Subject: A screwdriving machine for our hire fleet

Hello,

We hire out assembly equipment to small electronics factories for their busy months. We need a benchtop automatic screwdriving gantry with two work tables, so that the operator loads one while the other is worked, and with a blow feeder that sends the screws to the head. We would take 300 a year.

The screws are M3 x 8, pan head, PH1 recess, tightened to between 0.1 and 1.2 N m. We want one every three seconds, and the head must come back to a hole within 0.1 mm. Our customers own fixture plates of 150 x 200 mm. These have M4 screws on a 25 mm grid and two 5 mm locating pins 175 mm apart on the long centre line. Plate and work weigh up to 5 kg, and the screws sit up to 80 mm above the table, anywhere on the plate. The head must be able to carry 3 kg of extra tooling.

Everything stands on a bench of 1,200 x 800 mm under a shelf at 950 mm, and our trolley lifts 85 kg. There is 230 V, air at 0.5 MPa, and some dust. The bench has its own guards, which cut the mains when somebody opens them, often in mid-move. That must do no damage. A stop button must take power from every motor, the feeder's included, and the head must not drop.

Strangers run these machines, and they get knocked about. Our technicians must be able to change a motor or the screwdriver on site with hex keys, without realigning an axis.

Price matters, but this is a middle-range product, not the cheapest. You are small machine builders with a good machine shop. We will not pay for moulds or casting tools, and we know that two fitters do all your assembly.

Regards,
Hire fleet purchasing

**Design reasoning**

**What the plates and the mains cuts ask for**

Two 150 mm plates side by side, with table centres 313 mm apart, need 313 + 150 = 463 mm of travel across. I give 510 between buffers. Fore and aft, a table must carry all 200 mm of its plate under the bit and then bring it forward for loading. That takes 271 mm, and I give 310. Z gets 104 mm, which moves the jaw tips from 2 to 106 mm above the table.

The hard load case is a guard opened in mid-move. I estimate 10.6 kg moving across, with the 3 kg of tooling. At 0.8 m/s that is ½ × 10.6 × 0.8² = 3.4 J, with nothing driving or braking it.

**A bridge of closed sections**

The base is 680 mm wide: 510 of travel, a 100 mm carriage and two 30 mm buffer blocks make 670. Two columns outside the base carry the beam.

I compare a welded steel frame with extruded 6063. With the same walls, steel weighs three times as much, and the machine is already estimated at 75 kg. Welding also pulls rail seats out of line, so they would still need milling. At 300 a year, twelve extrusion dies are acceptable; they are the main tooling bill.

The beam is 100 high and 84 deep, with a closed box behind the rail seats whose walls are about 4 mm. The bit hangs 171.5 mm in front of its rail seats and twists it. An open channel with the same walls has a torsion constant some 400 times smaller. The windows for the X motor, its pulley and the idler lie near the box's ends.

If the nose jams and Z pushes with 560 N, the moment is 560 × 0.1715 = 96 N m. On rails 64 mm apart that is 1,500 N a rail, or 750 N a block; 12 mm blocks bear about 5,900 N at rest.

**Belts for X and Y**

At 800 mm/s a ball screw of 10 mm lead turns at 4,800 rpm, too fast for a stepper. A 20-tooth pulley of 3 mm pitch moves 60 mm a turn, so the motor turns at 800 rpm. A 1.2 N m closed-loop stepper on a 9.55 mm pitch radius pulls 125 N, and I count on 80 N in motion. That accelerates 10.6 kg at 7.5 m/s².

The three axes share motor mount, tensioner, belt clamp and buffers. The idler's 5 mm axle is held at both ends. With two belt strands at 125 N it sees about 68 MPa; held only from below it would see about 214.

The Y motors hang under the deck with their shafts up. At the rear the table passes over the motor, so a motor on top would stop it.

**Where a coasting axis stops**

X and Y have no brakes. Each end has a urethane buffer, 13 x 20 mm, which the carriage meets end-on. I estimate a squeeze of 5 mm for the 3.4 J. At first contact the home sensor is still 6.35 mm clear of the flag's screw heads. On X rails of 608 mm the guide blocks would have 3.3 mm of rail left at first contact, and a full squeeze would take their end caps 1.7 mm past the rail. So the X rails are 3 mm longer at each end, 614 mm in all: 3.3 + 3 = 6.3 mm of rail covers the 5 mm squeeze.

**A head that stays up**

Slide, driver and tooling are about 5.8 kg, or 57 N. A belt like those on X, with a 1.0 N m motor, would give 105 N, of which about 70 are left in motion. That leaves little for acceleration. A 12 mm ball screw of 10 mm lead turns the same torque into about 560 N. A 0.5 N m power-off brake on the screw holds about 310 N.

The tooling is screwed to four M5 threads in the back of the head plate's foot. In front of the plate are cylinder and driver. Higher up is the Z cover, so a tool may reach no more than 60 mm above the plate's lower edge, and work behind the bit must pass under it. Its centre of mass may lie up to 50 mm behind the plate and 50 mm to either side, but no lower than that edge, which is 255 mm below the middle of the Z blocks.

The worst load comes when X runs onto a buffer. 3.4 J over 5 mm peak at 1,360 N, or 128 m/s² on 10.6 kg, and 3 kg then pull sideways with 385 N. On blocks 56 mm apart that is 385 × 255 / 56 = 1,750 N a block. With the rest of the head I estimate 2,600 N; such blocks are rated for about 5,600 N at rest. The pull also twists them about their one rail. The head's own 2.8 kg lie about 50 mm in front of it, and the tooling up to 33 mm: 2.8 × 128 × 0.05 + 385 × 0.033 = 31 N m, or about 15 a block, where about 45 are allowed. Together that is 2,600 / 5,600 + 15 / 45 = 0.8 of what they bear at rest. That is a safety of 1.25, and guide makers ask for at least 2 under shock.

**Pressing the bit without crashing Z**

Z could follow the screw down, but then its 560 N stands behind a bit that needs tens of newtons. I give the driver its own stroke: a 16 mm air cylinder with 201 mm² × 0.5 MPa = 100 N. Two springs of 0.89 N/mm stand between the push bar and the driver, squeezed by 12 to 22 mm. They press with 21 to 39 N, plus the driver's weight.

The stroke is 56 mm. The bit must reach 7 mm out of the jaws, and go back 1 mm above the nose's shoulder, so that the next screw can enter by a side branch. An inductive sensor watches the driver's saddle, so it reports a screw that stands proud.

**Parting one screw from many**

A 150 mm drum with ten vanes drops screws on a vibrating track. They hang by their heads in a 3.3 mm slot, and a brush sweeps off the rest. A shuttle with a notch one head deep takes a single screw 12 mm sideways to a hole, and air blows it on. The screw is 10.4 mm long in a 6.2 mm bore, so it cannot turn over.

**How the pieces are made**

- Frame profiles, Y and Z covers and carriages: extruded 6063, sawn, with rail and block faces milled afterwards. Both rail seats and a shoulder for the first rail are cut in one set-up.
- Tables, lugs, clamps and housings: 6061 milled from plate. Many inner corners have 5.5 mm radii for a 10 mm cutter.
- Beam cover, column caps and motor hoods: anodised 5052 sheet.
- Decks, most sheet brackets, hopper and drum: 304 sheet, cut by laser and folded with an inside radius of one thickness. The drum and hopper are welded.
- Feeder housing and rear panel: powder-coated steel sheet. Floor, electrics tray and gearmotor bracket: zinc-plated steel.
- Nose, jaws, track and shuttle: hardened 420, because screws rub on them all day.
- Idler axles, float rods and feed tubes: turned from 303.
- Lid: laser-cut acrylic.

Motors, rails, ball screw, screwdriver, cylinders, drives, supplies, controller and pendant are bought.

**Nine leads to the head**

The tables carry no leads. Seven cables and two air tubes go to the head. They rise inside the right column and run through a 15 x 30 mm drag chain behind the beam. The stop relay cuts the mains to the 48 V and 30 V supplies and blocks the drives. A loop in the feeder's lead cuts its drum, brush, vibrator and valves.

**Assembly and service**

The fitters join the base, lay in the tray, and set the Y modules, with their drives, against milled shoulders. Left column, beam and right column follow onto dowels, then Z with the drag chain, the head and the leads. Deck and rear panel close the base last.

Axis motors are screwed on from behind. To change one, the technician slackens the belt under its cover; the rails stay put. Once the bit is drawn out downwards through the jaws, two screws free the screwdriver from its clamp. Its cord ends in a plug, held on the driver's top by a locking ring that turns by hand; a captive cord would have to be drawn through chain and column.

**Check against the brief**

- Plate 150 x 200, all in reach: met; the table is 155 x 205 with the grid and the pins' holes.
- Screws up to 80 mm high: met, with 106 mm under the raised jaws.
- 5 kg a table: met. With about 1.5 kg of table and carriage, the drive gives 80 / 6.5 = 12 m/s². Load and cylinder, 150 N at a plate's corner, put under 250 N on a block.
- 3 kg on the head: met by drive force, but missed by the Z blocks. With its centre of mass inside the limits above, they are at an estimated 0.8 of what they bear at rest, where shocks allow 0.5. Before release they must be larger, or the X buffers softer, the X rails longer and the X home sensor farther out: half the load at rest means a squeeze of about 8 mm, and the sensor has 6.35 mm.
- 0.1 to 1.2 N m: within the driver's rating. Whether springs and driver, with 29 to 47 N, keep a PH1 bit in its recess at 1.2 N m is to be tested.
- A screw in three seconds: to be tested. A 100 mm move takes 0.23 s, Z 0.2 s, the bit's strokes 0.4 s, and 16 turns at 1,000 rpm 0.96 s. That leaves 1.2 s for feeding and clutch.
- 0.1 mm return: to be tested. The encoder resolves 60 / 4,000 = 0.015 mm; belt stretch adds to it.
- Bench and shelf: met. About 1,060 wide with the chain's overhang, 710 deep with the pendant's cord, and 830 high with the air tubes at the top of Z.
- 85 kg: met at an estimated 75 kg.
- 230 V and 0.5 MPa: met; the supplies take 230 V, and the cylinder's 100 N exceed the springs' 39 N.
- Stop cuts every motor: met, by relay and loop. Head stays up: the brake holds 310 N against 57 N, but how far Z sinks before it closes must still be worked out from its closing time. The air is not dumped; while it is on, it lifts the bit and holds it up.
- No damage after a mains cut: to be tested, X end caps above all. By the estimated squeeze they stay on their rails with 6.3 - 5 = 1.3 mm to spare.
- Dust: to be tested; wipers and overlapping covers are the only seals.
- Service with hex keys: met for the motors, though the belt must be tensioned again, and for the screwdriver, with two screws and the cord's plug.
- Middle price: not costed; parts, dies and fitting hours must be added up before release.
- No moulds or casting tools: met; no made piece is moulded or cast.
- 300 a year with two fitters: not shown. It leaves about a day and a half of one fitter's work a machine, and assembly must be timed against that.
- Knocks by strangers: not shown. The pendant only rests on the feeder's lid and needs a holder; the rest needs a knock test.

Two more trade-offs remain. Another screw size needs new nose, jaws, track and escapement parts. The feeder's screw sensor must be taught to tell a head from the bright ledge only 2.4 mm behind it.

design.py (build123d, millimetres) builds the pieces and their assembly, and ends with product, the parts list, where each made piece names the folder of its shop programs. Part 1 of 6:

FILE: design.py
"""Benchtop screwdriving gantry: two Y tables, an X beam, a Z slide with an air-stroked driver, and a blow feeder."""

import math
from collections import namedtuple
from functools import cache

from build123d import *


# ---------------------------------------------------------------- standard sizes
PITCH = {3: 0.5, 4: 0.7, 5: 0.8, 6: 1.0, 8: 1.25}
CLEARANCE = {3: 3.4, 4: 4.5, 5: 5.5, 6: 6.6, 8: 9}
COUNTERBORE = {3: 6, 4: 8}
HEX_KEY = {3: 2.5, 4: 3, 5: 4, 6: 5}
CAP_HEAD = {3: 5.5, 4: 7, 5: 8.5, 6: 10}
SUNK_HEAD = 2.24  # ISO 10642 head over thread diameter
CAP, BUTTON, SUNK, GRUB = "Cap screw", "Button screw", "Countersunk screw", "Set screw"
NORM = {CAP: "ISO4762", BUTTON: "ISO7380", SUNK: "ISO10642", GRUB: "ISO4026"}
CLINCH = {3: (4.2, 6.3, 1.5), 4: (5.4, 7.9, 2)}  # a clinch nut's hole, body and height
STANDOFF_D, STANDOFF_L, STUD_D, STUD_L, LUG_T = 7.1, 10, 4, 10, 2  # M4 clinch standoff and stud; earth lug with its toothed washer
LEAD_IN, REAM_STOCK = 0.4, 0.15  # chamfer at the mouth of seats and dowel holes; what a reamer takes
DOWEL_D, DOWEL_L, WASHER_T = 5, 12, 0.8
Guide = namedtuple("Guide", "rail_w rail_h pitch block_w block_l under height holes_w holes_l")
MGN12H = Guide(12, 8, 25, 27, 45.4, 3, 13, 20, 20)
MGN15C = Guide(15, 10, 40, 32, 42, 4, 16, 25, 20)
RAIL_SINK = 4.5  # depth of a rail's counterbores
NEMA_SIDE, NEMA_BOLTS, NEMA_PILOT, SHAFT_D, SHAFT_L, SHAFT_FLAT = 57, 47.14, 38.1, 8, 21, 3.5  # NEMA 23
NEMA_FLANGE, NEMA_RELIEF = 5, 19  # behind the flange the corners are open, for screws and key
PULLEY_D, PULLEY_FLANGE, PULLEY_HUB, BELT_T, FEED = 18.34, 25, 7, 1.3, 60  # HTD 3M, 20 teeth: 60 mm a turn
GRUB_Z, ELBOW_H, ELBOW_L, STOP_RING, EAR_T = -4.8, 8.5, 23, 4, 2  # a pulley's set screw, an air elbow, the stop's collar, a unit's ears

# ---------------------------------------------------------------- base; heights from its underside
BASE_W, BASE_H, FOOT_H = 680, 120, 20
FRONT_D, BASE_REAR, SIDE_W = 50, 568, 30
INNER_W, SIDE_L = BASE_W - 2 * SIDE_W, BASE_REAR - FRONT_D
NOSE_OUT, NOSE_ROOT, NOSE_LOW, NOSE_TOP, FRONT_WALL = 16, 44, 56, 77, 3
SLOPE, SLOPE_ROW = 45, 97  # the control slope's angle, and the height of its row of buttons
SLOPE_BUTTONS, STOP_X = (-255, -155, -105, 178), -205
PANEL_ROW, ROCKER_X, BUZZER_X, RESET_X, SOCKET_X = 22, -240, -172, -96, 256
BUTTON_D, STOP_D, ROCKER_CUT, DSUB_CUT, DSUB_PITCH = 19, 22, (28, 22), (20, 11.4), 25  # KCD4 rocker, DE-9
DSUB_SHELL = (19.3, 10.7)  # IEC 60807 size E, behind the flange
WEB_ROWS = (22, 98)  # screw webs in the sides and cross members
CAP_T, CAP_SCREWS = 1.5, [(33, 114), (-10, 67), (6, 6), (47, 93), (47, 27)]
CROSS_Y, CROSS_W, FOOT_X = (125, 470), 30, 275
CROSS_WINDOWS, CROSS_WINDOW = (-200, 0, 200), (130, 44, 8)  # cable ways
SIDE_WINDOW, SIDE_WINDOW_AT, RISER_WINDOW, RISER_X = (44, 40, 6), (67, 68), (17, 48, 6), 15.5  # into the right column and out of it
TRAY_EARTHS, FRONT_EARTH, DECK_EARTH, REAR_EARTH = [(-160, 190), (-30, 300)], (-20, 20), (0, 540), (-15, 30)
ANGLE_LEG, ANGLE_T, ANGLE_L, ANGLE_HOLE = 40, 4, 100, 24
DECK_T, FLOOR_T, FLOOR_SCREWS = 4, 2, (-230, -80, 80, 230)
DECK_GAP, DECK_SCREWS, MODULE_SINK = 0.4, [(x, CROSS_Y[1]) for x in (-25, 25)], 1  # the Y modules stand in milled seats
TRAY_W, TRAY_L, TRAY_Y, TRAY_LIFT = 536, 306, 297, STANDOFF_L
TRAY_POSTS = [(x, y) for x in (-258, 115, 258) for y in (-146, 146)]
REAR_ROW, INLET_X, FAN_X, AIR_X, LINK_X, REGULATOR_X = 60, -240, -70, 30, 90, 240  # rear panel
INLET_CUT, INLET_PITCH, FAN_PITCH = (28, 31), 40, 50  # IEC C14 with fuse, 60 mm fan
DECK_Z, TRAY_Z = FOOT_H + BASE_H, FOOT_H + TRAY_LIFT + FLOOR_T

# Bought units on the tray: middle, size, and the axis on which their two ears lie, if they have any
Unit = namedtuple("Unit", "x y w l h ears")
MOTOR_SUPPLY = Unit(-195, 325, 115, 215, 30, None)
LOGIC_SUPPLY = Unit(-80, 385, 97, 99, 30, None)
DRIVER_SUPPLY = Unit(-90, 268, 70, 110, 40, "y")
MAINS_FILTER = Unit(-205, 175, 50, 45, 30, "x")
STOP_RELAY = Unit(-110, 173, 80, 36, 45, None)
CONTROLLER = Unit(40, 210, 140, 100, 30, "y")
STROKE_VALVE = Unit(45, 410, 90, 18, 27, "x")
AXIS_DRIVES = [Unit(198, 190 + 72 * k, 102, 66, 34, "x") for k in range(4)]  # Y1, Y2, X, Z; holes 112 apart
MOTOR_SUPPLY_HOLES = [(x, y) for x in (-25, 25) for y in (-75, 75)]  # M4 in the underside of a 350 W case
LOGIC_SUPPLY_HOLES = [(0, -27.5), (0, 27.5)]  # M3 in the underside of a 75 W case
DIN_W, DIN_H, DIN_T, DIN_L, DIN_SCREWS = 35, 7.5, 1, 56, [(0, -23), (0, 23)]  # EN 60715 rail under the relay
BOARD_W, BOARD_L, BOARD_T, BOARD_EDGE, BOARD_LIFT, BOARD_AT = 100, 70, 1.6, 5, 8, (45, 325)
BOARD_Z = TRAY_Z - FLOOR_T + BOARD_LIFT

# ---------------------------------------------------------------- belt axes: x across, y along from the motor, z over the rail seats
RAIL_X, SEAT_T, TROUGH_W, TROUGH_D, BELT_W = 32, 5, 34, 2, 15
DATUM_X, DATUM_H, SEAT_EDGE = RAIL_X + MGN12H.rail_w / 2, 1.5, 46  # the milled shoulder that the first rail lies against
MOUNT_T, MOTOR_L, SOCKET_RISE, PULLEY_HOLE = 6, 74, 22, 27
PLATE_TOP, TUNNEL_W, TUNNEL_TOP, BLOCK_SINK = 21.5, 37, 17, 3.5  # a carriage's plate and its tunnel for the belt
CLAMP_L, CLAMP_FROM, CLAMP_TO, CLAMP_LOW, CLAMP_SLOT = 34, -1, 18, 0.5, 3
CLAMP_SCREWS, CLAMP_GRUBS = [(x, y) for x in (3, 15) for y in (-13, 13)], [(-7.5, BELT_W / 2), (7.5, BELT_W / 2)]
BELT_PITCH, BELT_BACK, TOOTH_D, TOOTH_DEPTH, DOG_D, DOG_L = 3, PULLEY_D / 2 + BELT_T, 2.1, 1.25, 2.5, 1  # HTD 3M grooves; ISO 4028 point
CLAMP_TEETH = [((PULLEY_D + TOOTH_D) / 2 - TOOTH_DEPTH, BELT_PITCH * k) for k in range(-5, 6)]
TENSIONER_W, TENSIONER_L, TENSIONER_H, TENSIONER_FOOT, TENSIONER_SCREW, TAKE_UP = 62, 18, 22, 6, 25, 5
FORK_W, FORK_LOW, FORK_OPENING, SPACER_L = 39, -7, 32, 5
AXLE_D, AXLE_STUB, IDLER_SEATS = 5, 7, (2, 11)  # two 695 bearings
BUFFER_D, BUFFER_L, BUFFER_STUD, BUFFER_STUD_L = 13, 20, 5, 6
BUFFER_X, BUFFER_Z = (-39, RAIL_X), 15  # beside the tensioner, and beside the motor's pulley
BUFFER_FOOT, BUFFER_SCREWS = (3, 30), (7.5, 15)  # a buffer's block and its screws, from the end of travel
SENSOR_GAP, SENSOR_PITCH, FLAG_L, FLAG_PITCH, FLAG_ROW, FLAG_T = 12, 19, 17, 7, 17.2, 1
FLAG_HOLES = (-7, -7 - FLAG_PITCH)  # from the blade

Y_PITCH, Y_W, Y_TOP, Y_FRONT, Y_MOTOR, Y_END_T = 313, 125, 25, FRONT_D, 535, 2
Y_TABLE, Y_RANGE, Y_CARRIAGE_L = 155, (-5, 305), 125
Y_BOLT_X, Y_BODY_PORT, Y_COVER_PORT = 56, (49, 3), (58, 20.5)
Y_SOLE, Y_FOOT_X = -SEAT_T - DECK_T - MODULE_SINK, 50
SIDE_DECK_W = (INNER_W - Y_PITCH - Y_W) / 2
TABLE_W, TABLE_L, TABLE_T, TABLE_UNDER, CHEEK_IN, CHEEK_OUT = 155, 205, 8, 30, 64, 75
TABLE_GRID, TABLE_SCREW_Y = 25, 45  # M4 fixture holes
CHEEK_X = (CHEEK_IN + CHEEK_OUT) / 2

COLUMN_W, COLUMN_D, COLUMN_Y, COLUMN_TOP, COLUMN_WALL, COLUMN_CAP_T = 30, 95, 470, 613, 4, 2
COLUMN_H, COLUMN_WEB, COLUMN_GROOVE = COLUMN_TOP - COLUMN_CAP_T - FOOT_H, 35.5, 16
COLUMN_BOLTS = [(y, z) for y in (21, 47.5, 70) for z in WEB_ROWS]
COLUMN_DOWELS, BEAM_DOWELS = [(24, 109), (70, 35)], [(-41, -49), (41, -49)]
BEAM_H, BEAM_Z, BEAM_SEAT, BEAM_LIP = 100, 563, 492.5, 11.5
BEAM_BACK = BEAM_SEAT - COLUMN_Y - COLUMN_D
BEAM_PORTS = [(x, z) for x in (-41, 41) for z in (-5, -21, -65.5)]
X_MOTOR, X_HEAD, X_RANGE, X_CARRIAGE_L, X_CHEEK, X_CHEEK_TOP = 305, 253, (-508, 2), 100, 50, 31.5
X_COVER_L, X_COVER_H, X_COVER_T, X_COVER_SCREWS = 736, 82, 3, (720, 32)
HOOD_W, HOOD_H, HOOD_L, HOOD_Y, HOOD_SCREWS, SHEET_T = 66, 16, 134, -35, (86, 90), 1.5  # over the X motor and its plugs

Stage = namedtuple("Stage", "name frame span middle length range block_y rail_l")
Y_STAGES = [Stage(name, Pos(x, Y_MOTOR, DECK_Z + SEAT_T), 471, Y_TABLE - Y_MOTOR, Y_CARRIAGE_L, Y_RANGE, 32, 430)
            for name, x in (("Y1", -Y_PITCH / 2), ("Y2", Y_PITCH / 2))]
X_STAGE = Stage("X", Location(Plane((X_MOTOR, BEAM_SEAT, BEAM_Z), x_dir=(0, 0, -1), z_dir=(0, -1, 0))),
                630, X_HEAD - X_MOTOR, X_CARRIAGE_L, X_RANGE, 23, 614)
STAGES = [*Y_STAGES, X_STAGE]

# ---------------------------------------------------------------- drag chain, 15 x 30 inside
LINK_PITCH, LINK_W, LINK_H, LINK_BEND, LINK_INSIDE = 25, 38, 20, 30, (30, 15)
LINKS_LYING, LINKS_BENT, LINKS_ABOVE = 15, 6, 12
CHAIN_X, CHAIN_Y, CHAIN_SCREWS = 291, 586, [(17, -8), (17, 8)]  # the fixed end's pin, and screws from an end's pin
CHAIN_SHEET, CHAIN_TRAY_Y, CHAIN_TRAY_SCREWS, RISER_Y, RISER_Z = 2, 532, (-300, -100, 100, 300), 540, 565
CHAIN_LOW = COLUMN_TOP + CHAIN_SHEET + LINK_H / 2
CHAIN_HIGH = CHAIN_LOW + sum(LINK_PITCH * math.sin(math.radians(LINK_BEND * (k + 0.5))) for k in range(LINKS_BENT))
CHAIN_END_X = CHAIN_X - LINK_PITCH * (LINKS_LYING - LINKS_ABOVE)

# ---------------------------------------------------------------- Z module, from the middle of its back's lower edge
Z_BACK, Z_FOOT = BEAM_SEAT - X_CHEEK_TOP, 413
Z_W, Z_D, Z_H, Z_END_T, Z_WALL, Z_FRONT, Z_COVER_W, Z_COVER_T = 100, 52, 305, 10, 6, 68, 82, 3
Z_MIDDLE, Z_RANGE, Z_CARRIAGE_L, Z_CARRIAGE_W, Z_CHEEK, Z_PLATE_T = 117, (-32, 72), 110, 106, 73, 8
Z_RAIL_X, Z_PAD, Z_PAD_W, Z_RAIL_L, Z_BLOCK = -18, 40, 26, 205, 28
Z_RAIL_MIDDLE, Z_PLATE = Z_MIDDLE + sum(Z_RANGE) / 2, Z_PAD + MGN15C.height
Z_PORTS = [(x, y) for x in (-45.5, 45.5) for y in (-5, -35)]
Z_BOLT_X, Z_COVER_SCREW_X = 36, 15
SCREW_X, SCREW_Y, SCREW_D, SCREW_LEAD, NUT_D, NUT_BOLTS = 18, -33, 12, 10, 24, 22.6  # SFU1210
JOURNAL_D, JOURNAL_FLAT, LOCK_THREAD_L, HOUSING_SINK = 6, 2.5, 8, 4.2  # the M8 x 1 locknut passes over the journal
HOUSING_W, HOUSING_L, HOUSING_LOW, HOUSING_BACK = 36, 40, 115, 18
HOUSING_SCREWS = [(x, z) for x in (-13, 13) for z in (20, 34)]
SUPPORT_LOW, SUPPORT_H, SUPPORT_ROW, SUPPORT_SCREWS, RETAINER_T, RETAINER_BOLTS = 247, 20, 8, (-12, 12), 2, 25
Z_LOW_BUFFER, Z_TOP_BUFFER = (0, -Z_PLATE - Z_PLATE_T / 2), (10, -12)  # on the bottom plate; under the bearing block, from the screw
BRAKE_D, BRAKE_H, BRAKE_BOLTS = 40, 25, 22
Z_MOTOR_Y, Z_MOTOR_FACE, Z_MOTOR_L, Z_BELT_W, SHELF_T, SHELF_D = 37.5, 272, 66, 9, 8, 100
Z_TAKE_UP, RING_PROUD = (-8, 2), 0.2  # the Z motor's slots; the thrust bearings over their block
SHELF_W, SHELF_SCREWS, SHELF_SLOT = Z_W - 2 * SHEET_T, (-36, 5, 31), (SCREW_X, 86, 36, 14)
Z_HOOD_LOW, Z_HOOD_SCREWS, Z_BACK_SCREWS = 209, (22, 80), (-31, -12, 42)
ENTRY_X, ENTRY_LOW, REED_EXIT = (-3, 36), 284, (26, 289)  # grommets in the hood
SUPPORT_TOP, SHELF_ROW = SUPPORT_LOW + SUPPORT_H, Z_MOTOR_FACE + SHELF_T / 2
BRACKET_DROP = CHAIN_HIGH - LINK_H / 2 - Z_FOOT - SHELF_ROW

# ---------------------------------------------------------------- head, from the head plate's face at the slide's middle
HEAD_T, HEAD_W, HEAD_TOP, HEAD_STEP, TAIL_W, HEAD_LOW = 8, 84, 53, -89, 48, -255
SLIDE_SCREWS, SLIDE_DOWELS = [(x, z) for x in (-48, 48) for z in (8, -27)], [(-48, 48), (48, 48)]
HEAD_SCREWS, HEAD_DOWELS = [(-36, 24), *[(x, z) for x in (-36, 36) for z in (4, -16, -36)]], [(-20, -45), (20, -45)]
STROKE_RAIL_L, STROKE_RAIL_TOP, STROKE_RANGE, FLOAT = 280, 33, (-12, 44), 10
COUPLER_PROUD, DEPTH_SENSOR, DEPTH_GAP, DEPTH_SENSOR_L = 1, (-19.5, -139), 0.6, 20  # the sensor sees the saddle come down
BIT_Y, BIT_D, BIT_L, BIT_TIP, BIT_TANG, BIT_GROOVE = -51, 4, 115, -308, 6, 9  # a screw is in its hole before the jaws let go
LUG_Y, LUG_D, CYLINDER_X, STOP_BOLT_X, STOP_BOLT_L = -26, 34, -42, 36, 44
CYLINDER_LUG, CYLINDER_LUG_T, CYLINDER_LUG_SCREWS = 40, 9, (-36, -25)
CYLINDER_L, CYLINDER_BORE, CYLINDER_PORTS, ROD_END = 141, 16, (7, 131), -25  # ISO 6432, 16 x 75
UPPER_LUG, UPPER_LUG_T, UPPER_LUG_SCREWS = 17, 11, (30, 37.5)
LOWER_LUG, LOWER_LUG_T, LOWER_LEG, LOWER_LUG_SCREWS = -106, 10, (-157, -62), [(-36, -68), (-36, -80)]
BAR_LOW, BAR_T, BAR_ENDS, BAR_D, BAR_BLOCK, BAR_TOP = -60, 11, (-50, 46), 17, -39, -18
SADDLE_LOW, SADDLE_TOP, SADDLE_W, SADDLE_D, SADDLE_BLOCK, RING_T, RING_SCREW_X, CAP_EAR = -129, -92, 54, 15, -110, 11, 22.5, 10.5
FLOAT_X, FLOAT_Y, SPRING_D, SPRING_WIRE, SPRING_FREE, SPRING_COILS = 22, -24, 8.5, 0.8, 44, 10
DRIVER_D, DRIVER_LOW, DRIVER_L, COLLAR_L, SLEEVE_L, SLEEVE_LEAN = 35, -179, 170, 33, 114, 8
CORD_THREAD, CORD_THREAD_L = 16, 7  # M16 x 1 on the driver's top, for the ring of its cord's plug
BRACKET_T, BRACKET_SCREWS = 10, (-14, 14)
BRACKET_PIN, BRACKET_PINS = 3, (-20, 20)
NOSE_D, NOSE_L, NOSE_THREAD, NOSE_SHANK, NOSE_FLAT, PASSAGE, TUBE_D = 28, 34, 14, 18, 6, 6.2, 8  # tooled for M3 x 8 screws
NOSE_BORE, NOSE_BORE_END, NOSE_TAPER = 6.5, -18, -21
BRANCH, BRANCH_MEET, BRANCH_SEAT, TUBE_L = 30, -28, 12.5, 36  # the feed branch's angle, where it meets the bit, and its tube
TUBE_SEAT, TUBE_GRIP, TUBE_SPOT = TUBE_D + 0.15, 18, 9  # two screws grip the tube so far along the branch
TUBE_SCREW = (-TUBE_GRIP * math.sin(math.radians(BRANCH)), BRANCH_MEET + TUBE_GRIP * math.cos(math.radians(BRANCH)))
JAW_T, JAW_PIVOT, JAW_TIP, JAW_ROOT, JAW_SLOT_END, JAW_PIN, JAW_PIN_L = 8, (8.5, -19), -48, 5, -2.5, 2.5, 18
JAW_SPRING_Z, JAW_SPRING_D, JAW_SPRING_WIRE, JAW_SPRING_SEATS, JAW_SPRING_FREE = -11.5, 4, 0.6, (3.5, 13), 12

# ---------------------------------------------------------------- feeder, from the middle of its front's lower edge
FEEDER_AT, FEEDER_W, FEEDER_D, FEEDER_H = (532, 150, 71), 254, 370, 208
FLANGE, FLANGE_HOLE, FEEDER_FEET = 20, 13, [(x, y) for x in (-87, 87) for y in (36, 334)]
PANEL_W, PANEL_H, PANEL_SCREWS, COVER_ROWS, SKIRT_SCREWS = FEEDER_W - 2 * SHEET_T, 205, (-83, 83), (30, 110, 192), (110, 260)
COUNTER_AT, COUNTER_CUT, FEEDER_ROCKER_AT, FEEDER_INLET_AT = (-36, 134), (76, 39), (87, 137), (87, 50)
FEEDER_ROW, FEEDER_BUZZER_X, FEEDER_LINK_X, FEEDER_AIR_X = 44, -102, -40, 21
LID_Y, LID_FRAME, LID_OPENING, LID_SCREWS, LID_FRAME_T, LID_T = 140, (136, 236), (100, 196), (120, 216), 6, 8
LID_BAR, LID_BAR_T = (154, 14), 12
LID_BAR_Y = LID_Y + (LID_FRAME[1] + LID_BAR[1]) / 2
OUTLET_W, OUTLET_H, OUTLET_Y, OUTLET_Z, OUTLET_SCREWS = 52, 50, 4, -36, [(-16, 20), (16, 20)]
TRACK_TOP, TRACK_W, TRACK_H, TRACK_Y, TRACK_L, TRACK_SLOT = 130, 12, 18, 68, 239, (3.3, 9)  # it ends 13 before the drum's back
VIBRATOR_Y, VIBRATOR_H, VIBRATOR_FEET, TRACK_SCREWS, GUIDE_SCREWS = 124, 85, (30, 64), (-33, 33), (40, 170)
BED_W, BED_Y, BED_T, MOUNT_D, BED_MOUNTS = 76, (44, 165), 10, 15, [(x, y) for x in (-30, 30) for y in (84, 156)]
HEAD_ROOM, GUIDE_ENDS, WING_L, WING_OUT, WING_PITCH = 3.2, (0, 196), 24, 13, 14
DRUM_Z, DRUM_D, DRUM_L, DRUM_Y, DRUM_MOUTH, DRUM_VANES = 100, 150, 36, 284, 124, 10
VANE_W, VANE_TAB, VANE_LEAN, HUB_L, HUB_SPIGOT, HUB_BORE = 15, 6, 30, 10, 12, 6.05
VANES = [p * Rot(0, 0, -VANE_LEAN) * Pos(-VANE_W / 2, 0, 0) for p in PolarLocations(DRUM_D / 2 - SHEET_T - 0.5, DRUM_VANES)]
GEAR_Y, GEAR_BOLTS, GEAR_FEET = 334, [(x, z) for x in (-9, 9) for z in (9, -24)], [(-24, 18), (24, 18)]  # JGY-370
WALL_Y, WALL_W, WALL_H, WALL_FEET = 280, 160, 200, [(-66, 14), (66, 14)]
BRUSH_Z, BRUSH_SWING, BRUSH_ROW, BRUSH_PITCH, BRUSH_W, BRUSH_T = 190, 45, -34, 18, 30, 5  # its pivot, and its screws from there
ARM_Y, ARM_T, ARM_HUB, SOLENOID_D, SOLENOID_L, SOLENOID_SHAFT, SOLENOID_PITCH = -3, 7, 7, 25, 20, 4, 17
HOPPER_W, HOPPER_L, HOPPER_SLOPE, HOPPER_LIP, HOPPER_TOP = 112, 124, 27, 49, 150
HOPPER_FRONT, HOPPER_FRONT_TOP, TRACK_PLAY = 176, 136.5, 2  # no gap round the track lets a screw out
CHUTE_W, CHUTE_L, CHUTE_SLOPE, CHUTE_START, CHUTE_FLANGE = 105, 167, 20, (23, 194), 15
GATE_Y, GATE_LOW, GATE_H, GATE_X, GATE_D, GATE_FLOOR, GATE_MOUTH = 61, 102, 26.3, (-34, 34), 26, 15, 16  # escapement
SHUTTLE_X, SHUTTLE_W, SHUTTLE_H, SHUTTLE_STROKE, NOTCH_Y, SHUTTLE_AXIS = (-24, 8), 10, 18, 12, 2.2, 20.3
LEDGE_SLOT, LEDGE_X, LEDGE_GAP, SLIT_W, SCREW_HEAD = 3.5, -5, 1, 2, 5.6  # the ledge lies 0.2 under the track; ISO 7045 M3 head
SLIT_END, SLIT_LOW = LEDGE_X - SHUTTLE_STROKE - 0.5, GATE_H + (SHEET_T - SLIT_W) / 2 - GATE_FLOOR
GATE_POSTS, GATE_SCREWS = [(x, y) for x in (-27, 27) for y in (-8, 8)], [(-20, -9), (3, -9), (26, -9), (26, 9)]
GATE_CAP_T, GATE_CAP_ROOM, ROD_LOCK = 11.5, 5.5, (-20.8, 0)
GATE_TOP = GATE_H + SHEET_T + GATE_CAP_T
FEEDER_SUPPLY = LOGIC_SUPPLY._replace(x=-66, y=216)
FEEDER_UNITS = [Unit(*at, 18, 50, 27, "y") for at in ((68, 240), (98, 240), (0, 215), (42, 240))]
SHUTTLE_VALVE, BLOW_VALVE, MANIFOLD, BLOW_REGULATOR = FEEDER_UNITS
AIR_TUBE, SHUTTLE_TUBE = 6, 4  # outside diameters of the air lines
FEEDER_BOARD_AT, FLOOR_EARTHS, PANEL_EARTH, COVER_EARTH, CHUTE_EARTH = (84, 135), [(55, 50), (-90, 110)], (12, 70), (140, 120), (190, 175)
VIBRATOR_LOW, TRACK_ROW, SHUTTLE_PORTS, HOSE_D = TRACK_TOP - TRACK_H - VIBRATOR_H, 4.5, (8, 44), 9
POST_L, MOUNT_H = GATE_LOW - VIBRATOR_LOW, VIBRATOR_LOW - BED_T - FLOOR_T
PENDANT_L, PENDANT_H, PENDANT_SEAM, PENDANT_PLUG, PLUG_L = 210, 25, 9, 9, 42

Z_MODULE = Pos(X_HEAD, Z_BACK, Z_FOOT)
HEAD = Z_MODULE * Pos(0, -Z_CHEEK - 2 * HEAD_T, Z_MIDDLE)
NOSE = HEAD * Pos(0, BIT_Y, HEAD_LOW - BRACKET_T)
BASE, FEEDER = Pos(0, 0, FOOT_H), Pos(*FEEDER_AT)
GATE = FEEDER * Pos(0, GATE_Y, GATE_LOW)
UP, DOWN, FORE, AFT, LEFT, RIGHT = (0, 0, 1), (0, 0, -1), (0, -1, 0), (0, 1, 0), (-1, 0, 0), (1, 0, 0)
CUT = Mode.SUBTRACT


# ================================================================ features
# A feature runs along an axis from a to b. Across it, points are (y, z) on "x", (x, z) on "y" and (x, y) on "z".
def point(axis, along, spot=(0, 0)):
    u, v = spot
    return Vector({"x": (along, u, v), "y": (u, along, v), "z": (u, v, along)}[axis])


def rect(w, h, r=0, at=(0, 0)):
    return [(at[0] + i * w / 2, at[1] + j * h / 2, r) for i, j in ((-1, -1), (1, -1), (1, 1), (-1, 1))]


def span(u0, u1, v0, v1, r=0):
    return [(u0, v0, r), (u1, v0, r), (u1, v1, r), (u0, v1, r)]


def hexagon(flats, at=(0, 0)):
    r = flats / math.sqrt(3)
    return [(at[0] + r * math.cos(k * math.pi / 3), at[1] + r * math.sin(k * math.pi / 3)) for k in range(6)]


def grid(du, dv, nu=2, nv=2, at=(0, 0)):
    return [(at[0] + du * (i - (nu - 1) / 2), at[1] + dv * (j - (nv - 1) / 2)) for i in range(nu) for j in range(nv)]


def both(half):
    """Points and their mirror images: a symmetric outline from its right half."""
    return [*half, *[(-u, *rest) for u, *rest in reversed(half)]]


def shifted(spots, du=0, dv=0):
    return [(u + du, v + dv) for u, v in spots]


def outline(corners):
    """A sketch through corners (u, v) or (u, v, radius)."""
    with BuildSketch() as sketch:
        Polygon(*[c[:2] for c in corners], align=None)
        for radius in sorted({c[2] for c in corners if len(c) > 2 and c[2]}):
            marked = [Vector(*c[:2]) for c in corners if c[2:] == (radius,)]
            fillet([v for v in sketch.vertices() if any((Vector(v) - m).length < 1e-6 for m in marked)], radius)
    return sketch.sketch


def prism(axis, a, b, *outlines, mode=Mode.ADD):
    plane = {"x": Plane.YZ, "y": Plane.XZ, "z": Plane.XY}[axis]
    faces = [Location(point(axis, a)) * (plane * outline(corners).face()) for corners in outlines]
    extrude(faces, abs(b - a), dir=point(axis, math.copysign(1, b - a)), mode=mode)


def block(x0, x1, y0, y1, z0, z1, mode=Mode.ADD):
    with Locations(((x0 + x1) / 2, (y0 + y1) / 2, (z0 + z1) / 2)):
        Box(abs(x1 - x0), abs(y1 - y0), abs(z1 - z0), mode=mode)


def mouths(axis, a, b, spots):
    return Locations(*[Plane(point(axis, a, s), z_dir=point(axis, b - a)) for s in spots])


def rod(axis, a, b, d, spots=((0, 0),), mode=Mode.ADD):
    with mouths(axis, a, b, spots):
        Cylinder(d / 2, abs(b - a), align=(Align.CENTER, Align.CENTER, Align.MIN), mode=mode)


def drill(axis, a, b, d, spots=((0, 0),)):
    rod(axis, a, b, d, spots, CUT)


def sink(axis, a, b, d, mouth, spots=((0, 0),)):
    """A hole whose mouth is opened at 90 degrees."""
    drill(axis, a, b, d, spots)
    with mouths(axis, a, b, spots):
        Cone(mouth / 2, d / 2, (mouth - d) / 2, align=(Align.CENTER, Align.CENTER, Align.MIN), mode=CUT)


def seat(axis, a, b, d, spots=((0, 0),)):
    sink(axis, a, b, d, d + 2 * LEAD_IN, spots)


def blind_seat(axis, a, b, d, spots):
    """A reamed hole; its pilot hole goes 2 mm on."""
    seat(axis, a, b, d, spots)
    drill(axis, b, b + math.copysign(2, b - a), d - REAM_STOCK, spots)


def countersink(axis, a, b, size, spots):
    sink(axis, a, b, CLEARANCE[size], SUNK_HEAD * size, spots)


def counterbore(axis, a, b, size, depth, spots):
    drill(axis, a, b, CLEARANCE[size], spots)
    drill(axis, a, a + math.copysign(depth, b - a), COUNTERBORE[size], spots)


def tap(axis, a, b, size, spots=((0, 0),), blind=False):
    """A thread at its major diameter; under a blind one the core hole goes three pitches on."""
    drill(axis, a, b, size, spots)
    if blind:
        drill(axis, b, b + math.copysign(3 * PITCH[size], b - a), size - PITCH[size], spots)


def clinch(axis, a, b, size, spots):
    """Holes for clinch nuts."""
    drill(axis, a, b, CLINCH[size][0], spots)


def turned(steps, mode=Mode.ADD):
    """A body about z through (diameter, z) or (diameter, z, radius)."""
    revolve(Plane.XZ * outline([(d / 2, *rest) for d, *rest in steps]).face(), Axis.Z, mode=mode)


def folded(path, t):
    """The section of a sheet that lies left of the path, bent with an inside radius of one thickness."""
    points = [Vector(*p) for p in path]
    ways = [(b - a).normalized() for a, b in zip(points, points[1:])]
    near, far = [], []
    for k, p in enumerate(points):
        before, after = ways[max(k - 1, 0)], ways[min(k, len(ways) - 1)]
        q = p + Vector(-before.Y - after.Y, before.X + after.X) * (t / (1 + before.dot(after)))
        turn = round(before.cross(after).Z, 6)
        near.append((p.X, p.Y, 2 * t if turn > 0 else t if turn else 0))
        far.append((q.X, q.Y, t if turn > 0 else 2 * t if turn else 0))
    return near + far[::-1]


# ================================================================ hole patterns that two pieces share
def rail_holes(guide, length):
    """Places along a rail, from its middle."""
    count = int((length - 10) // guide.pitch) + 1
    return [guide.pitch * (k - (count - 1) / 2) for k in range(count)]


def rail_middle(stage):
    return stage.middle + sum(stage.range) / 2


def travel_ends(stage):
    return stage.middle + stage.range[0] - stage.length / 2, stage.middle + stage.range[1] + stage.length / 2


def rail_screws(stage):
    return [(x, rail_middle(stage) + y) for x in (-RAIL_X, RAIL_X) for y in rail_holes(MGN12H, stage.rail_l)]


def buffer_screws(stage):
    return [(x, end + way * y) for x, end, way in zip(BUFFER_X, travel_ends(stage), (-1, 1)) for y in BUFFER_SCREWS]


def sensor_spot(stage):
    return -RAIL_X, travel_ends(stage)[1] + SENSOR_GAP


def pair(pitch, at=(0, 0)):
    return grid(pitch, 0, 2, 1, at)


def block_screws(guide, middles):
    return [s for m in middles for s in grid(guide.holes_w, guide.holes_l, at=m)]


def stage_blocks(stage):
    return grid(2 * RAIL_X, 2 * stage.block_y)


def ears(unit):
    return pair(unit.w + 10) if unit.ears == "x" else grid(0, unit.l + 10, 1, 2)


def ear_spots(units):
    return [s for unit in units for s in shifted(ears(unit), unit.x, unit.y)]


def slope_plane(x):
    """On the control slope, z pointing out of it."""
    lean = math.radians(SLOPE)
    return Plane((x, (SLOPE_ROW - NOSE_TOP) / math.tan(lean) - NOSE_OUT, SLOPE_ROW), x_dir=(1, 0, 0), z_dir=(0, -math.sin(lean), math.cos(lean)))


MOTOR_BOLTS = grid(NEMA_BOLTS, NEMA_BOLTS)
TRAY_UNITS = [DRIVER_SUPPLY, MAINS_FILTER, CONTROLLER, STROKE_VALVE, *AXIS_DRIVES]
BOARD_HOLES = grid(BOARD_W - 2 * BOARD_EDGE, BOARD_L - 2 * BOARD_EDGE)
FEEDER_BOARD_HOLES = shifted([(v, u) for u, v in BOARD_HOLES], *FEEDER_BOARD_AT)
MODULE_BOLTS = [m + x for m in (-Y_PITCH / 2, Y_PITCH / 2) for x in (-Y_BOLT_X, Y_BOLT_X)]
DECK_MIDDLES = [side * (INNER_W - SIDE_DECK_W) / 2 for side in (0, -1, 1)]
TABLE_SCREWS, TABLE_DOWELS = grid(2 * CHEEK_X, 2 * TABLE_SCREW_Y), pair(2 * CHEEK_X)
ANGLE_FACES = [(FRONT_D, 1), (CROSS_Y[0] + CROSS_W / 2, 1), (CROSS_Y[1] - CROSS_W / 2, -1)]  # y, and the way the leg runs
ANGLE_SCREWS = [(x, z) for x in (ANGLE_HOLE - INNER_W / 2, INNER_W / 2 - ANGLE_HOLE) for z in WEB_ROWS]
REAR_SCREWS = [(x, z) for x in ((SIDE_W - BASE_W) / 2, (BASE_W - SIDE_W) / 2) for z in WEB_ROWS]
REGULATOR_SCREWS = pair(28, (REGULATOR_X, REAR_ROW))
Z_BOLTS = grid(2 * Z_BOLT_X, 2 * X_CHEEK, at=(0, BEAM_Z - Z_FOOT))
Z_DOWELS = grid(0, 2 * X_CHEEK, 1, 2, (SCREW_X, BEAM_Z - Z_FOOT))
Z_BLOCKS = grid(0, 2 * Z_BLOCK, 1, 2, (Z_RAIL_X, 0))
Z_RAIL_SCREWS = [(Z_RAIL_X, Z_RAIL_MIDDLE + z) for z in rail_holes(MGN15C, Z_RAIL_L)]
Z_SENSOR = (Z_RAIL_X, Z_MIDDLE + Z_RANGE[1] + Z_CARRIAGE_L / 2 + SENSOR_GAP)
Z_COVER_SCREWS = grid(2 * Z_COVER_SCREW_X, Z_H - Z_END_T, at=(0, Z_H / 2))
STROKE_RAIL_MIDDLE = STROKE_RAIL_TOP - STROKE_RAIL_L / 2
STROKE_RAIL_SCREWS = [(0, STROKE_RAIL_MIDDLE + z) for z in rail_holes(MGN15C, STROKE_RAIL_L)]
COVER_SCREWS = [*[(y, z) for y in (FLANGE_HOLE, FEEDER_D - FLANGE_HOLE) for z in COVER_ROWS], *[(y, FLANGE_HOLE) for y in SKIRT_SCREWS]]
BED_SCREWS = grid(*VIBRATOR_FEET, at=(0, VIBRATOR_Y)) + shifted(GATE_POSTS, 0, GATE_Y)
MOTOR_SUPPLY_SCREWS, RELAY_SCREWS = shifted(MOTOR_SUPPLY_HOLES, *MOTOR_SUPPLY[:2]), shifted(DIN_SCREWS, *STOP_RELAY[:2])
LOGIC_SUPPLY_SCREWS, FEEDER_SUPPLY_SCREWS = (shifted(LOGIC_SUPPLY_HOLES, unit.x, unit.y) for unit in (LOGIC_SUPPLY, FEEDER_SUPPLY))
TRAY_NUTS = ear_spots(TRAY_UNITS) + RELAY_SCREWS + TRAY_EARTHS
FLOOR_NUTS = ear_spots(FEEDER_UNITS) + shifted(WALL_FEET, 0, WALL_Y) + shifted(GEAR_FEET, 0, GEAR_Y) + FLOOR_EARTHS
FLANGE_NUTS, SKIRT_NUTS = [(FLANGE_HOLE, z) for z in COVER_ROWS], [(y, FLANGE_HOLE) for y in SKIRT_SCREWS]
PANEL_NUTS, WING_SCREWS = [(x, FLANGE_HOLE) for x in PANEL_SCREWS], pair(WING_PITCH, (0, TRACK_ROW))
LID_FRAME_SCREWS, LID_BAR_SCREWS = grid(*LID_SCREWS, at=(0, LID_Y)), pair(LID_SCREWS[0], (0, LID_BAR_Y))
CHUTE_NUTS = LID_FRAME_SCREWS + LID_BAR_SCREWS


# ================================================================ base
def make_front_profile():
    """Extrusion with the control slope, the nose, the lower panel and two rear lips."""
    crest, t = BASE_H - NOSE_TOP - NOSE_OUT, FRONT_WALL
    outside = [(FRONT_D, 30), (FRONT_D, 0), (0, 0, 1), (0, NOSE_ROOT, 4), (-NOSE_OUT, NOSE_LOW, 8), (-NOSE_OUT, NOSE_TOP, 8),
               (crest, BASE_H, 8), (FRONT_D, BASE_H), (FRONT_D, 90)]
    inside = [(44, 90), (44, 117, 1), (36.5, 117, 1), (36.5, 110.5, 1), (21.7, 110.5, 1), (-13, 75.8, 2), (-13, 70.5, 1), (-6.5, 70.5, 1),
              (-6.5, 63.5, 1), (-13, 63.5, 1), (-13, 57.5, 4), (t, 45.5, 6), (t, 9.5, 1), (9.5, 9.5, 1), (9.5, t, 1), (44, t, 1), (44, 30)]
    with BuildPart() as profile:
        prism("x", -BASE_W / 2, BASE_W / 2, outside + inside)
        with Locations(*[slope_plane(x) for x in SLOPE_BUTTONS]):
            Cylinder((BUTTON_D + 0.25) / 2, 8, mode=CUT)
        with Locations(slope_plane(STOP_X)):
            Cylinder((STOP_D + 0.25) / 2, 8, mode=CUT)
        drill("y", 0, t, BUTTON_D + 0.25, [(BUZZER_X, PANEL_ROW), (RESET_X, PANEL_ROW)])
        prism("y", 0, t, rect(*ROCKER_CUT, 1.6, (ROCKER_X, PANEL_ROW)), rect(*DSUB_CUT, 1.6, (SOCKET_X, PANEL_ROW)), mode=CUT)
        tap("y", 0, t, 3, pair(DSUB_PITCH, (SOCKET_X, PANEL_ROW)))
        tap("y", FRONT_D, FRONT_D - 6, 5, ANGLE_SCREWS)
        tap("y", FRONT_D, FRONT_D - 6, 4, [FRONT_EARTH])
        for side in (-1, 1):
            tap("x", side * BASE_W / 2, side * (BASE_W / 2 - 8), 3, CAP_SCREWS, blind=True)
    return profile.part


def make_corner_cap():
    crest = BASE_H - NOSE_TOP - NOSE_OUT
    with BuildPart() as cap:
        prism("z", 0, CAP_T, [(FRONT_D + 2, 0, 1), (0, 0, 1), (0, NOSE_ROOT, 4), (-NOSE_OUT, NOSE_LOW, 8), (-NOSE_OUT, NOSE_TOP, 8),
                              (crest, BASE_H, 8), (FRONT_D + 2, BASE_H, 1)])
        drill("z", 0, CAP_T, CLEARANCE[3], CAP_SCREWS)
    return cap.part


def side_profile(hand):
    """Hollow extrusion with two screw webs; x = 0 is its inner face, and hand is +1 on the right."""
    w = SIDE_W
    section = [(0, 0), (w, 0, 1), (w, 18), (w - 1.5, 19), (w - 1.5, 24), (w, 25), (w, 98), (w - 0.8, 98.5), (w - 0.8, 99.5), (w, 100),
               (w, BASE_H, 1), (21, BASE_H), (20, BASE_H - 1.5), (15, BASE_H - 1.5), (14, BASE_H), (0, BASE_H)]
    voids = [span(4, w - 4, z0, z1, 2) for z0, z1 in ((4, 17), (27, 93), (103, 115))]
    handed = lambda corners: [(hand * u, *rest) for u, *rest in corners]
    with BuildPart() as side:
        prism("y", 0, SIDE_L, handed(section))
        prism("y", 0, SIDE_L, *map(handed, voids), mode=CUT)
        tap("x", 0, hand * 10, 5, [(y + way * ANGLE_HOLE - FRONT_D, z) for y, way in ANGLE_FACES for z in WEB_ROWS], blind=True)
        tap("x", hand * w, hand * (w - 14), 6, shifted(COLUMN_BOLTS, COLUMN_Y - FRONT_D), blind=True)
        seat("x", hand * w, hand * (w - 4), DOWEL_D, shifted(COLUMN_DOWELS, COLUMN_Y - FRONT_D))
        tap("y", SIDE_L, SIDE_L - 10, 4, [(hand * w / 2, z) for z in WEB_ROWS], blind=True)
        if hand > 0:
            prism("x", 0, w, rect(*SIDE_WINDOW, *shifted([SIDE_WINDOW_AT], COLUMN_Y - FRONT_D)), mode=CUT)  # cable way to the column
    return side.part


def make_right_side():
    return side_profile(1)


def make_left_side():
    return side_profile(-1)


def make_cross_member():
    """Hollow extrusion that stands on the feet; each Y module lies against the outer shoulder of its seat"""
    low, top, half = FLOOR_T, BASE_H - DECK_T, CROSS_W / 2
    with BuildPart() as member:
        prism("x", -INNER_W / 2, INNER_W / 2, span(-half, half, low, top, 1))
        prism("x", -INNER_W / 2, INNER_W / 2, [(4 - half, low + 8, 2), (half - 8, low + 8, 2), (half - 8, 29, 1), (half - 4, 33, 1),
                                               (half - 4, 87, 1), (half - 8, 91, 1), (half - 8, top - 8, 2), (4 - half, top - 8, 2)], mode=CUT)
        prism("y", -half, half, *[rect(*CROSS_WINDOW, (x, REAR_ROW)) for x in CROSS_WINDOWS], mode=CUT)
        tap("y", half, half - 8, 5, ANGLE_SCREWS)
        prism("z", top, top - MODULE_SINK, *[rect(Y_W + 1, CROSS_W, 0, at) for at in pair(Y_PITCH - 1)], mode=CUT)
        tap("z", top, top - 8, 4, [(x, 0) for x in MODULE_BOLTS] + [(middle + x, 0) for middle in DECK_MIDDLES for x, _ in DECK_SCREWS])
        tap("z", low, low + 8, 4, [(x, 0) for x in FLOOR_SCREWS])
        tap("z", low, low + 8, 8, pair(2 * FOOT_X))
    return member.part


def make_corner_angle():
    with BuildPart() as angle:
        prism("z", -ANGLE_L / 2, ANGLE_L / 2, [(0, 0), (ANGLE_LEG, 0), (ANGLE_LEG, ANGLE_T), (ANGLE_T, ANGLE_T), (ANGLE_T, ANGLE_LEG), (0, ANGLE_LEG)])
        for axis in "xy":
            drill(axis, 0, ANGLE_T, CLEARANCE[5], [(ANGLE_HOLE, z - BASE_H / 2) for z in WEB_ROWS])
    return angle.part


def deck_panel(width):
    """The deck is three panels beside the Y modules; two screws free each, and open the electrics while the axes stay set."""
    with BuildPart() as deck:
        prism("z", 0, DECK_T, rect(width - 2 * DECK_GAP, SIDE_L - 2 * DECK_GAP, 1, (0, FRONT_D + SIDE_L / 2)))
        countersink("z", DECK_T, 0, 4, DECK_SCREWS)
        tap("z", 0, DECK_T, 4, [DECK_EARTH])
    return deck.part


def make_deck():
    return deck_panel(Y_PITCH - Y_W)


def make_side_deck():
    return deck_panel(SIDE_DECK_W)


def make_floor():
    with BuildPart() as floor:
        prism("z", 0, FLOOR_T, span(0.5 - INNER_W / 2, INNER_W / 2 - 0.5, FRONT_D + 0.5, BASE_REAR - 0.5, 2))
        drill("z", 0, FLOOR_T, CLEARANCE[4], [(x, y) for x in FLOOR_SCREWS for y in CROSS_Y])
        drill("z", 0, FLOOR_T, CLEARANCE[8], [(x, y) for x in (-FOOT_X, FOOT_X) for y in CROSS_Y])
        drill("z", 0, FLOOR_T, STANDOFF_D, shifted(TRAY_POSTS, 0, TRAY_Y))
        drill("z", 0, FLOOR_T, 9, MOTOR_SUPPLY_SCREWS + LOGIC_SUPPLY_SCREWS)  # the way to the supplies' screws
        prism("z", 0, FLOOR_T, *[rect(4, 36, 1.5, at) for at in grid(12, 0, 20, 1, (0, 82))], mode=CUT)  # air inlet
    return floor.part


def make_tray():
    with BuildPart() as tray:
        prism("z", 0, FLOOR_T, rect(TRAY_W, TRAY_L, 3))
        drill("z", 0, FLOOR_T, CLEARANCE[4], TRAY_POSTS + shifted(MOTOR_SUPPLY_SCREWS, 0, -TRAY_Y))
        drill("z", 0, FLOOR_T, CLEARANCE[3], shifted(LOGIC_SUPPLY_SCREWS, 0, -TRAY_Y))
        drill("z", 0, FLOOR_T, 4.2, shifted(BOARD_HOLES, BOARD_AT[0], BOARD_AT[1] - TRAY_Y))  # M3 clinch standoffs
        clinch("z", 0, FLOOR_T, 4, shifted(TRAY_NUTS, 0, -TRAY_Y))
    return tray.part


def make_rear_panel():
    t = FLOOR_T
    with BuildPart() as panel:
        prism("y", 0, t, span(-BASE_W / 2, BASE_W / 2, 0, BASE_H, 1))
        drill("y", 0, t, CLEARANCE[4], REAR_SCREWS + REGULATOR_SCREWS + grid(FAN_PITCH, FAN_PITCH, at=(FAN_X, REAR_ROW)))
        prism("y", 0, t, rect(*INLET_CUT, 1, (INLET_X, REAR_ROW)), *[rect(4, 40, 1.5, at) for at in grid(7, 0, 7, 1, (FAN_X, REAR_ROW))], mode=CUT)
        clinch("y", 0, t, 3, pair(INLET_PITCH, (INLET_X, REAR_ROW)))
        drill("y", 0, t, STUD_D, [REAR_EARTH])
        drill("y", 0, t, 14.2, [(AIR_X, REAR_ROW)])
        drill("y", 0, t, 16.2, [(LINK_X, REAR_ROW)])
    return panel.part


# ================================================================ belt axes
def drive_holes(stage):
    """What a Y body and the beam have in their seat: rails, motor, tensioner, buffers and sensor"""
    tap("z", 0, -SEAT_T, 3, rail_screws(stage) + buffer_screws(stage) + pair(SENSOR_PITCH, sensor_spot(stage)))
    tap("z", 0, -SEAT_T, 4, MOTOR_BOLTS + pair(2 * TENSIONER_SCREW, (0, -stage.span)))
    drill("z", 0, -SEAT_T, CLEARANCE[5], [sensor_spot(stage)])
    drill("z", 0, -SEAT_T, PULLEY_HOLE)
    prism("z", 0, -SEAT_T, rect(FORK_W + 0.4, 40, 3.2, (0, -stage.span - 5)), mode=CUT)


def carriage_holes(stage):
    """What each carriage has: blocks, belt clamp and flag"""
    counterbore("z", PLATE_TOP, MGN12H.height, 3, BLOCK_SINK, block_screws(MGN12H, stage_blocks(stage)))
    countersink("z", PLATE_TOP, TUNNEL_TOP, 3, CLAMP_SCREWS)
    tap("y", stage.length / 2, stage.length / 2 - 6, 3, [(x - RAIL_X, FLAG_ROW) for x in FLAG_HOLES], blind=True)


def make_y_body():
    front, rear, half = Y_FRONT - Y_MOTOR, BASE_REAR - Y_MOTOR, Y_W / 2
    with BuildPart() as body:
        prism("y", front, rear, both([(Y_FOOT_X, -SEAT_T, 1), (Y_FOOT_X, Y_SOLE), (half, Y_SOLE), (half, 7, 0.5), (60, 7, 0.5), (60, -TROUGH_D),
                                      (52, -TROUGH_D), (52, 6, 1), (SEAT_EDGE, 6, 1), (SEAT_EDGE, 0), (TROUGH_W / 2, 0), (TROUGH_W / 2, -TROUGH_D)]))
        block(DATUM_X, SEAT_EDGE, front, rear, 0, DATUM_H)
        drive_holes(Y_STAGES[0])
        drill("z", -TROUGH_D, Y_SOLE, CLEARANCE[4], [(x, y - Y_MOTOR) for x in (-Y_BOLT_X, Y_BOLT_X) for y in CROSS_Y])
        tap("y", front, front + 8, 3, both([Y_BODY_PORT]), blind=True)
        tap("y", rear, rear - 8, 3, both([Y_BODY_PORT]), blind=True)
    return body.part

def make_y_cover():
    length, half = BASE_REAR - Y_FRONT, Y_W / 2
    with BuildPart() as cover:
        prism("y", 0, length, both([(55, 22.5, 0.5), (55, 17.5, 1), (60, 17.5, 0.5), (60, 13, 0.5), (half, 13, 0.5), (half, Y_TOP, 1)]))
        tap("y", 0, 8, 3, both([Y_COVER_PORT]), blind=True)
        tap("y", length, length - 8, 3, both([Y_COVER_PORT]), blind=True)
    return cover.part


def make_y_end_plate():
    with BuildPart() as plate:
        prism("y", 0, Y_END_T, span(-Y_W / 2, Y_W / 2, 0.2 - SEAT_T, Y_TOP, 1))
        drill("y", 0, Y_END_T, CLEARANCE[3], both([Y_BODY_PORT, Y_COVER_PORT]))
    return plate.part


def make_y_carriage():
    """Extrusion whose wings pass under the cover's skirts and rise to the table."""
    with BuildPart() as carriage:
        prism("y", -Y_CARRIAGE_L / 2, Y_CARRIAGE_L / 2,
              both([(TUNNEL_W / 2, TUNNEL_TOP), (TUNNEL_W / 2, MGN12H.height), (48, MGN12H.height, 0.5), (48, 7.7, 0.5), (CHEEK_IN, 7.7, 0.5),
                    (CHEEK_IN, 1, 0.5), (CHEEK_OUT, 1, 1), (CHEEK_OUT, TABLE_UNDER), (CHEEK_IN, TABLE_UNDER), (CHEEK_IN, 12.3, 0.5),
                    (58.5, 12.3, 0.5), (58.5, 16.5, 0.5), (54, 16.5, 0.5), (54, PLATE_TOP, 0.5)]))
        carriage_holes(Y_STAGES[0])
        tap("z", TABLE_UNDER, TABLE_UNDER - 10, 4, TABLE_SCREWS, blind=True)
        seat("z", TABLE_UNDER, TABLE_UNDER - 7, DOWEL_D, TABLE_DOWELS)
    return carriage.part


def make_table():
    with BuildPart() as table:
        prism("z", 0, TABLE_T, rect(TABLE_W, TABLE_L, 3))
        tap("z", TABLE_T, 0, 4, grid(TABLE_GRID, TABLE_GRID, 5, 7))
        countersink("z", TABLE_T, 0, 4, TABLE_SCREWS)
        seat("z", 0, TABLE_T, DOWEL_D + 0.02, TABLE_DOWELS)
        seat("z", TABLE_T, 0, DOWEL_D + 0.02, grid(0, 7 * TABLE_GRID, 1, 2))  # these locate the fixture
    return table.part


def make_motor_mount():
    with BuildPart() as mount:
        prism("z", 0, MOUNT_T, rect(NEMA_SIDE, NEMA_SIDE, 5))
        seat("z", 0, MOUNT_T, NEMA_PILOT + 0.05)  # NEMA 23 pilot
        drill("z", 0, MOUNT_T, CLEARANCE[4], MOTOR_BOLTS)
    return mount.part


def make_tensioner():
    """A frame that holds the idler's axle at both ends; its slots take up the belt."""
    half, foot = FORK_W / 2, TENSIONER_W / 2
    with BuildPart() as fork:
        prism("y", -TENSIONER_L / 2, TENSIONER_L / 2,
              both([(half, FORK_LOW), (half, 0), (foot, 0), (foot, TENSIONER_FOOT), (half, TENSIONER_FOOT), (half, TENSIONER_H)]))
        prism("y", -TENSIONER_L / 2, TENSIONER_L / 2, span(-FORK_OPENING / 2, FORK_OPENING / 2, IDLER_SEATS[0] - SPACER_L, TUNNEL_TOP, 3.2), mode=CUT)
        seat("z", TENSIONER_H, TUNNEL_TOP, AXLE_STUB)
        drill("z", 0, FORK_LOW, AXLE_D + 0.02)
        prism("z", 0, TENSIONER_FOOT, *[rect(CLEARANCE[4], CLEARANCE[4] + TAKE_UP, 2.2, at) for at in pair(2 * TENSIONER_SCREW)], mode=CUT)
    return fork.part


def make_idler_axle():
    """Pressed into the tensioner by its head, 0.03 tight; its tip stands in the tensioner's lower bar."""
    shoulder, stub = IDLER_SEATS[1] + 4.1, AXLE_STUB + 0.03
    with BuildPart() as axle:
        turned([(0, FORK_LOW), (AXLE_D - 1, FORK_LOW), (AXLE_D, FORK_LOW + 0.8), (AXLE_D, shoulder), (stub - 0.6, shoulder), (stub, shoulder + 0.6),
                (stub, TENSIONER_H - LEAD_IN), (AXLE_STUB + 2 * LEAD_IN, TENSIONER_H), (0, TENSIONER_H)])
    return axle.part


def make_belt_clamp():
    """One wall of its slot has a groove for every tooth; two set screws in the other press the clamp plate on the belt's back."""
    wall = PULLEY_D / 2 + CLAMP_SLOT
    with BuildPart() as clamp:
        block(CLAMP_FROM, CLAMP_TO, -CLAMP_L / 2, CLAMP_L / 2, CLAMP_LOW, TUNNEL_TOP)
        block(PULLEY_D / 2, wall, -CLAMP_L / 2, CLAMP_L / 2, CLAMP_LOW, BELT_W, CUT)
        drill("z", CLAMP_LOW, BELT_W, TOOTH_D, CLAMP_TEETH)
        tap("z", TUNNEL_TOP, TUNNEL_TOP - 7, 3, CLAMP_SCREWS, blind=True)
        tap("x", CLAMP_TO, wall, 4, CLAMP_GRUBS)
    return clamp.part


def make_clamp_plate():
    """The set screws' points stand in its holes and keep it captive"""
    with BuildPart() as plate:
        prism("x", BELT_BACK, BELT_BACK + SHEET_T, span(-CLAMP_L / 2, CLAMP_L / 2, CLAMP_LOW, BELT_W - CLAMP_LOW, 1))
        drill("x", BELT_BACK, BELT_BACK + SHEET_T, DOG_D + 0.2, CLAMP_GRUBS)
    return plate.part


def make_buffer_block():
    """Holds a buffer end-on to the carriage, clear over the rail; y = 0 is the end of travel"""
    (toe, heel), foot, top = BUFFER_FOOT, MGN12H.rail_h, BUFFER_Z + BUFFER_D / 2
    with BuildPart() as holder:
        prism("x", -MGN12H.rail_w / 2, MGN12H.rail_w / 2, [(toe, 0), (heel, 0), (heel, top), (BUFFER_L, top), (BUFFER_L, foot), (toe, foot)])
        counterbore("z", foot, 0, 3, RAIL_SINK, [(0, y) for y in BUFFER_SCREWS])
        tap("y", BUFFER_L, heel, BUFFER_STUD, [(0, BUFFER_Z)])
    return holder.part


def make_home_flag():
    """z = 0 is the row of its screws; the blade lies about x = 0."""
    with BuildPart() as flag:
        prism("z", -4, 4, folded([(FLAG_HOLES[1] - 4, 0), (FLAG_T / 2, 0), (FLAG_T / 2, FLAG_L)], FLAG_T))
        drill("y", 0, FLAG_T, CLEARANCE[3], [(x, 0) for x in FLAG_HOLES])
    return flag.part


# ================================================================ bridge
def column(hand):
    """Hollow extrusion with two grooves a side; x = 0 is its inner face, y = 0 its front, and hand is +1 on the right."""
    w, t, middle = hand * COLUMN_W, hand * COLUMN_WALL, hand * COLUMN_W / 2
    beam, dowels = ([(BEAM_SEAT - COLUMN_Y - z, BEAM_Z - FOOT_H - x) for x, z in spots] for spots in (BEAM_PORTS, BEAM_DOWELS))
    with BuildPart() as post:
        prism("z", 0, COLUMN_H, rect(COLUMN_W, COLUMN_D, 1, (middle, COLUMN_D / 2)))
        prism("z", 0, COLUMN_H, span(t, w - t, COLUMN_WALL, COLUMN_WEB - 3, 1), span(t, w - t, COLUMN_WEB + 3, COLUMN_D - COLUMN_WALL, 1),
              *[rect(2.4, 3, 0, (x, y)) for x in (0, w) for y in (COLUMN_GROOVE - 4, COLUMN_D - COLUMN_GROOVE)], mode=CUT)
        drill("x", 0, t, CLEARANCE[6], COLUMN_BOLTS)
        drill("x", w, w - t, 11, COLUMN_BOLTS)
        countersink("x", w, 0, 5, beam)
        seat("x", 0, t, DOWEL_D + 0.02, COLUMN_DOWELS + dowels)
        tap("y", 0, COLUMN_WALL, 3, grid(0, X_COVER_SCREWS[1], 1, 2, (hand * (X_COVER_SCREWS[0] - BASE_W) / 2, BEAM_Z - FOOT_H)))
        tap("z", COLUMN_H, COLUMN_H - 8, 3, pair(14, (middle, COLUMN_WEB)), blind=True)
        if hand > 0:  # cable ways from the base, into the beam and out to the chain
            prism("x", 0, t, rect(*SIDE_WINDOW, SIDE_WINDOW_AT), rect(14, 86, 6, (56.5, BEAM_Z - FOOT_H)), mode=CUT)
            prism("y", COLUMN_D, COLUMN_D - COLUMN_WALL, rect(*RISER_WINDOW, (RISER_X, RISER_Z - FOOT_H)), mode=CUT)
    return post.part


def make_right_column():
    return column(1)


def make_left_column():
    return column(-1)


def make_column_cap():
    with BuildPart() as cap:
        prism("z", 0, COLUMN_CAP_T, rect(COLUMN_W, COLUMN_D, 1, (0, COLUMN_D / 2)))
        drill("z", 0, COLUMN_CAP_T, CLEARANCE[3], pair(14, (0, COLUMN_WEB)))
    return cap.part
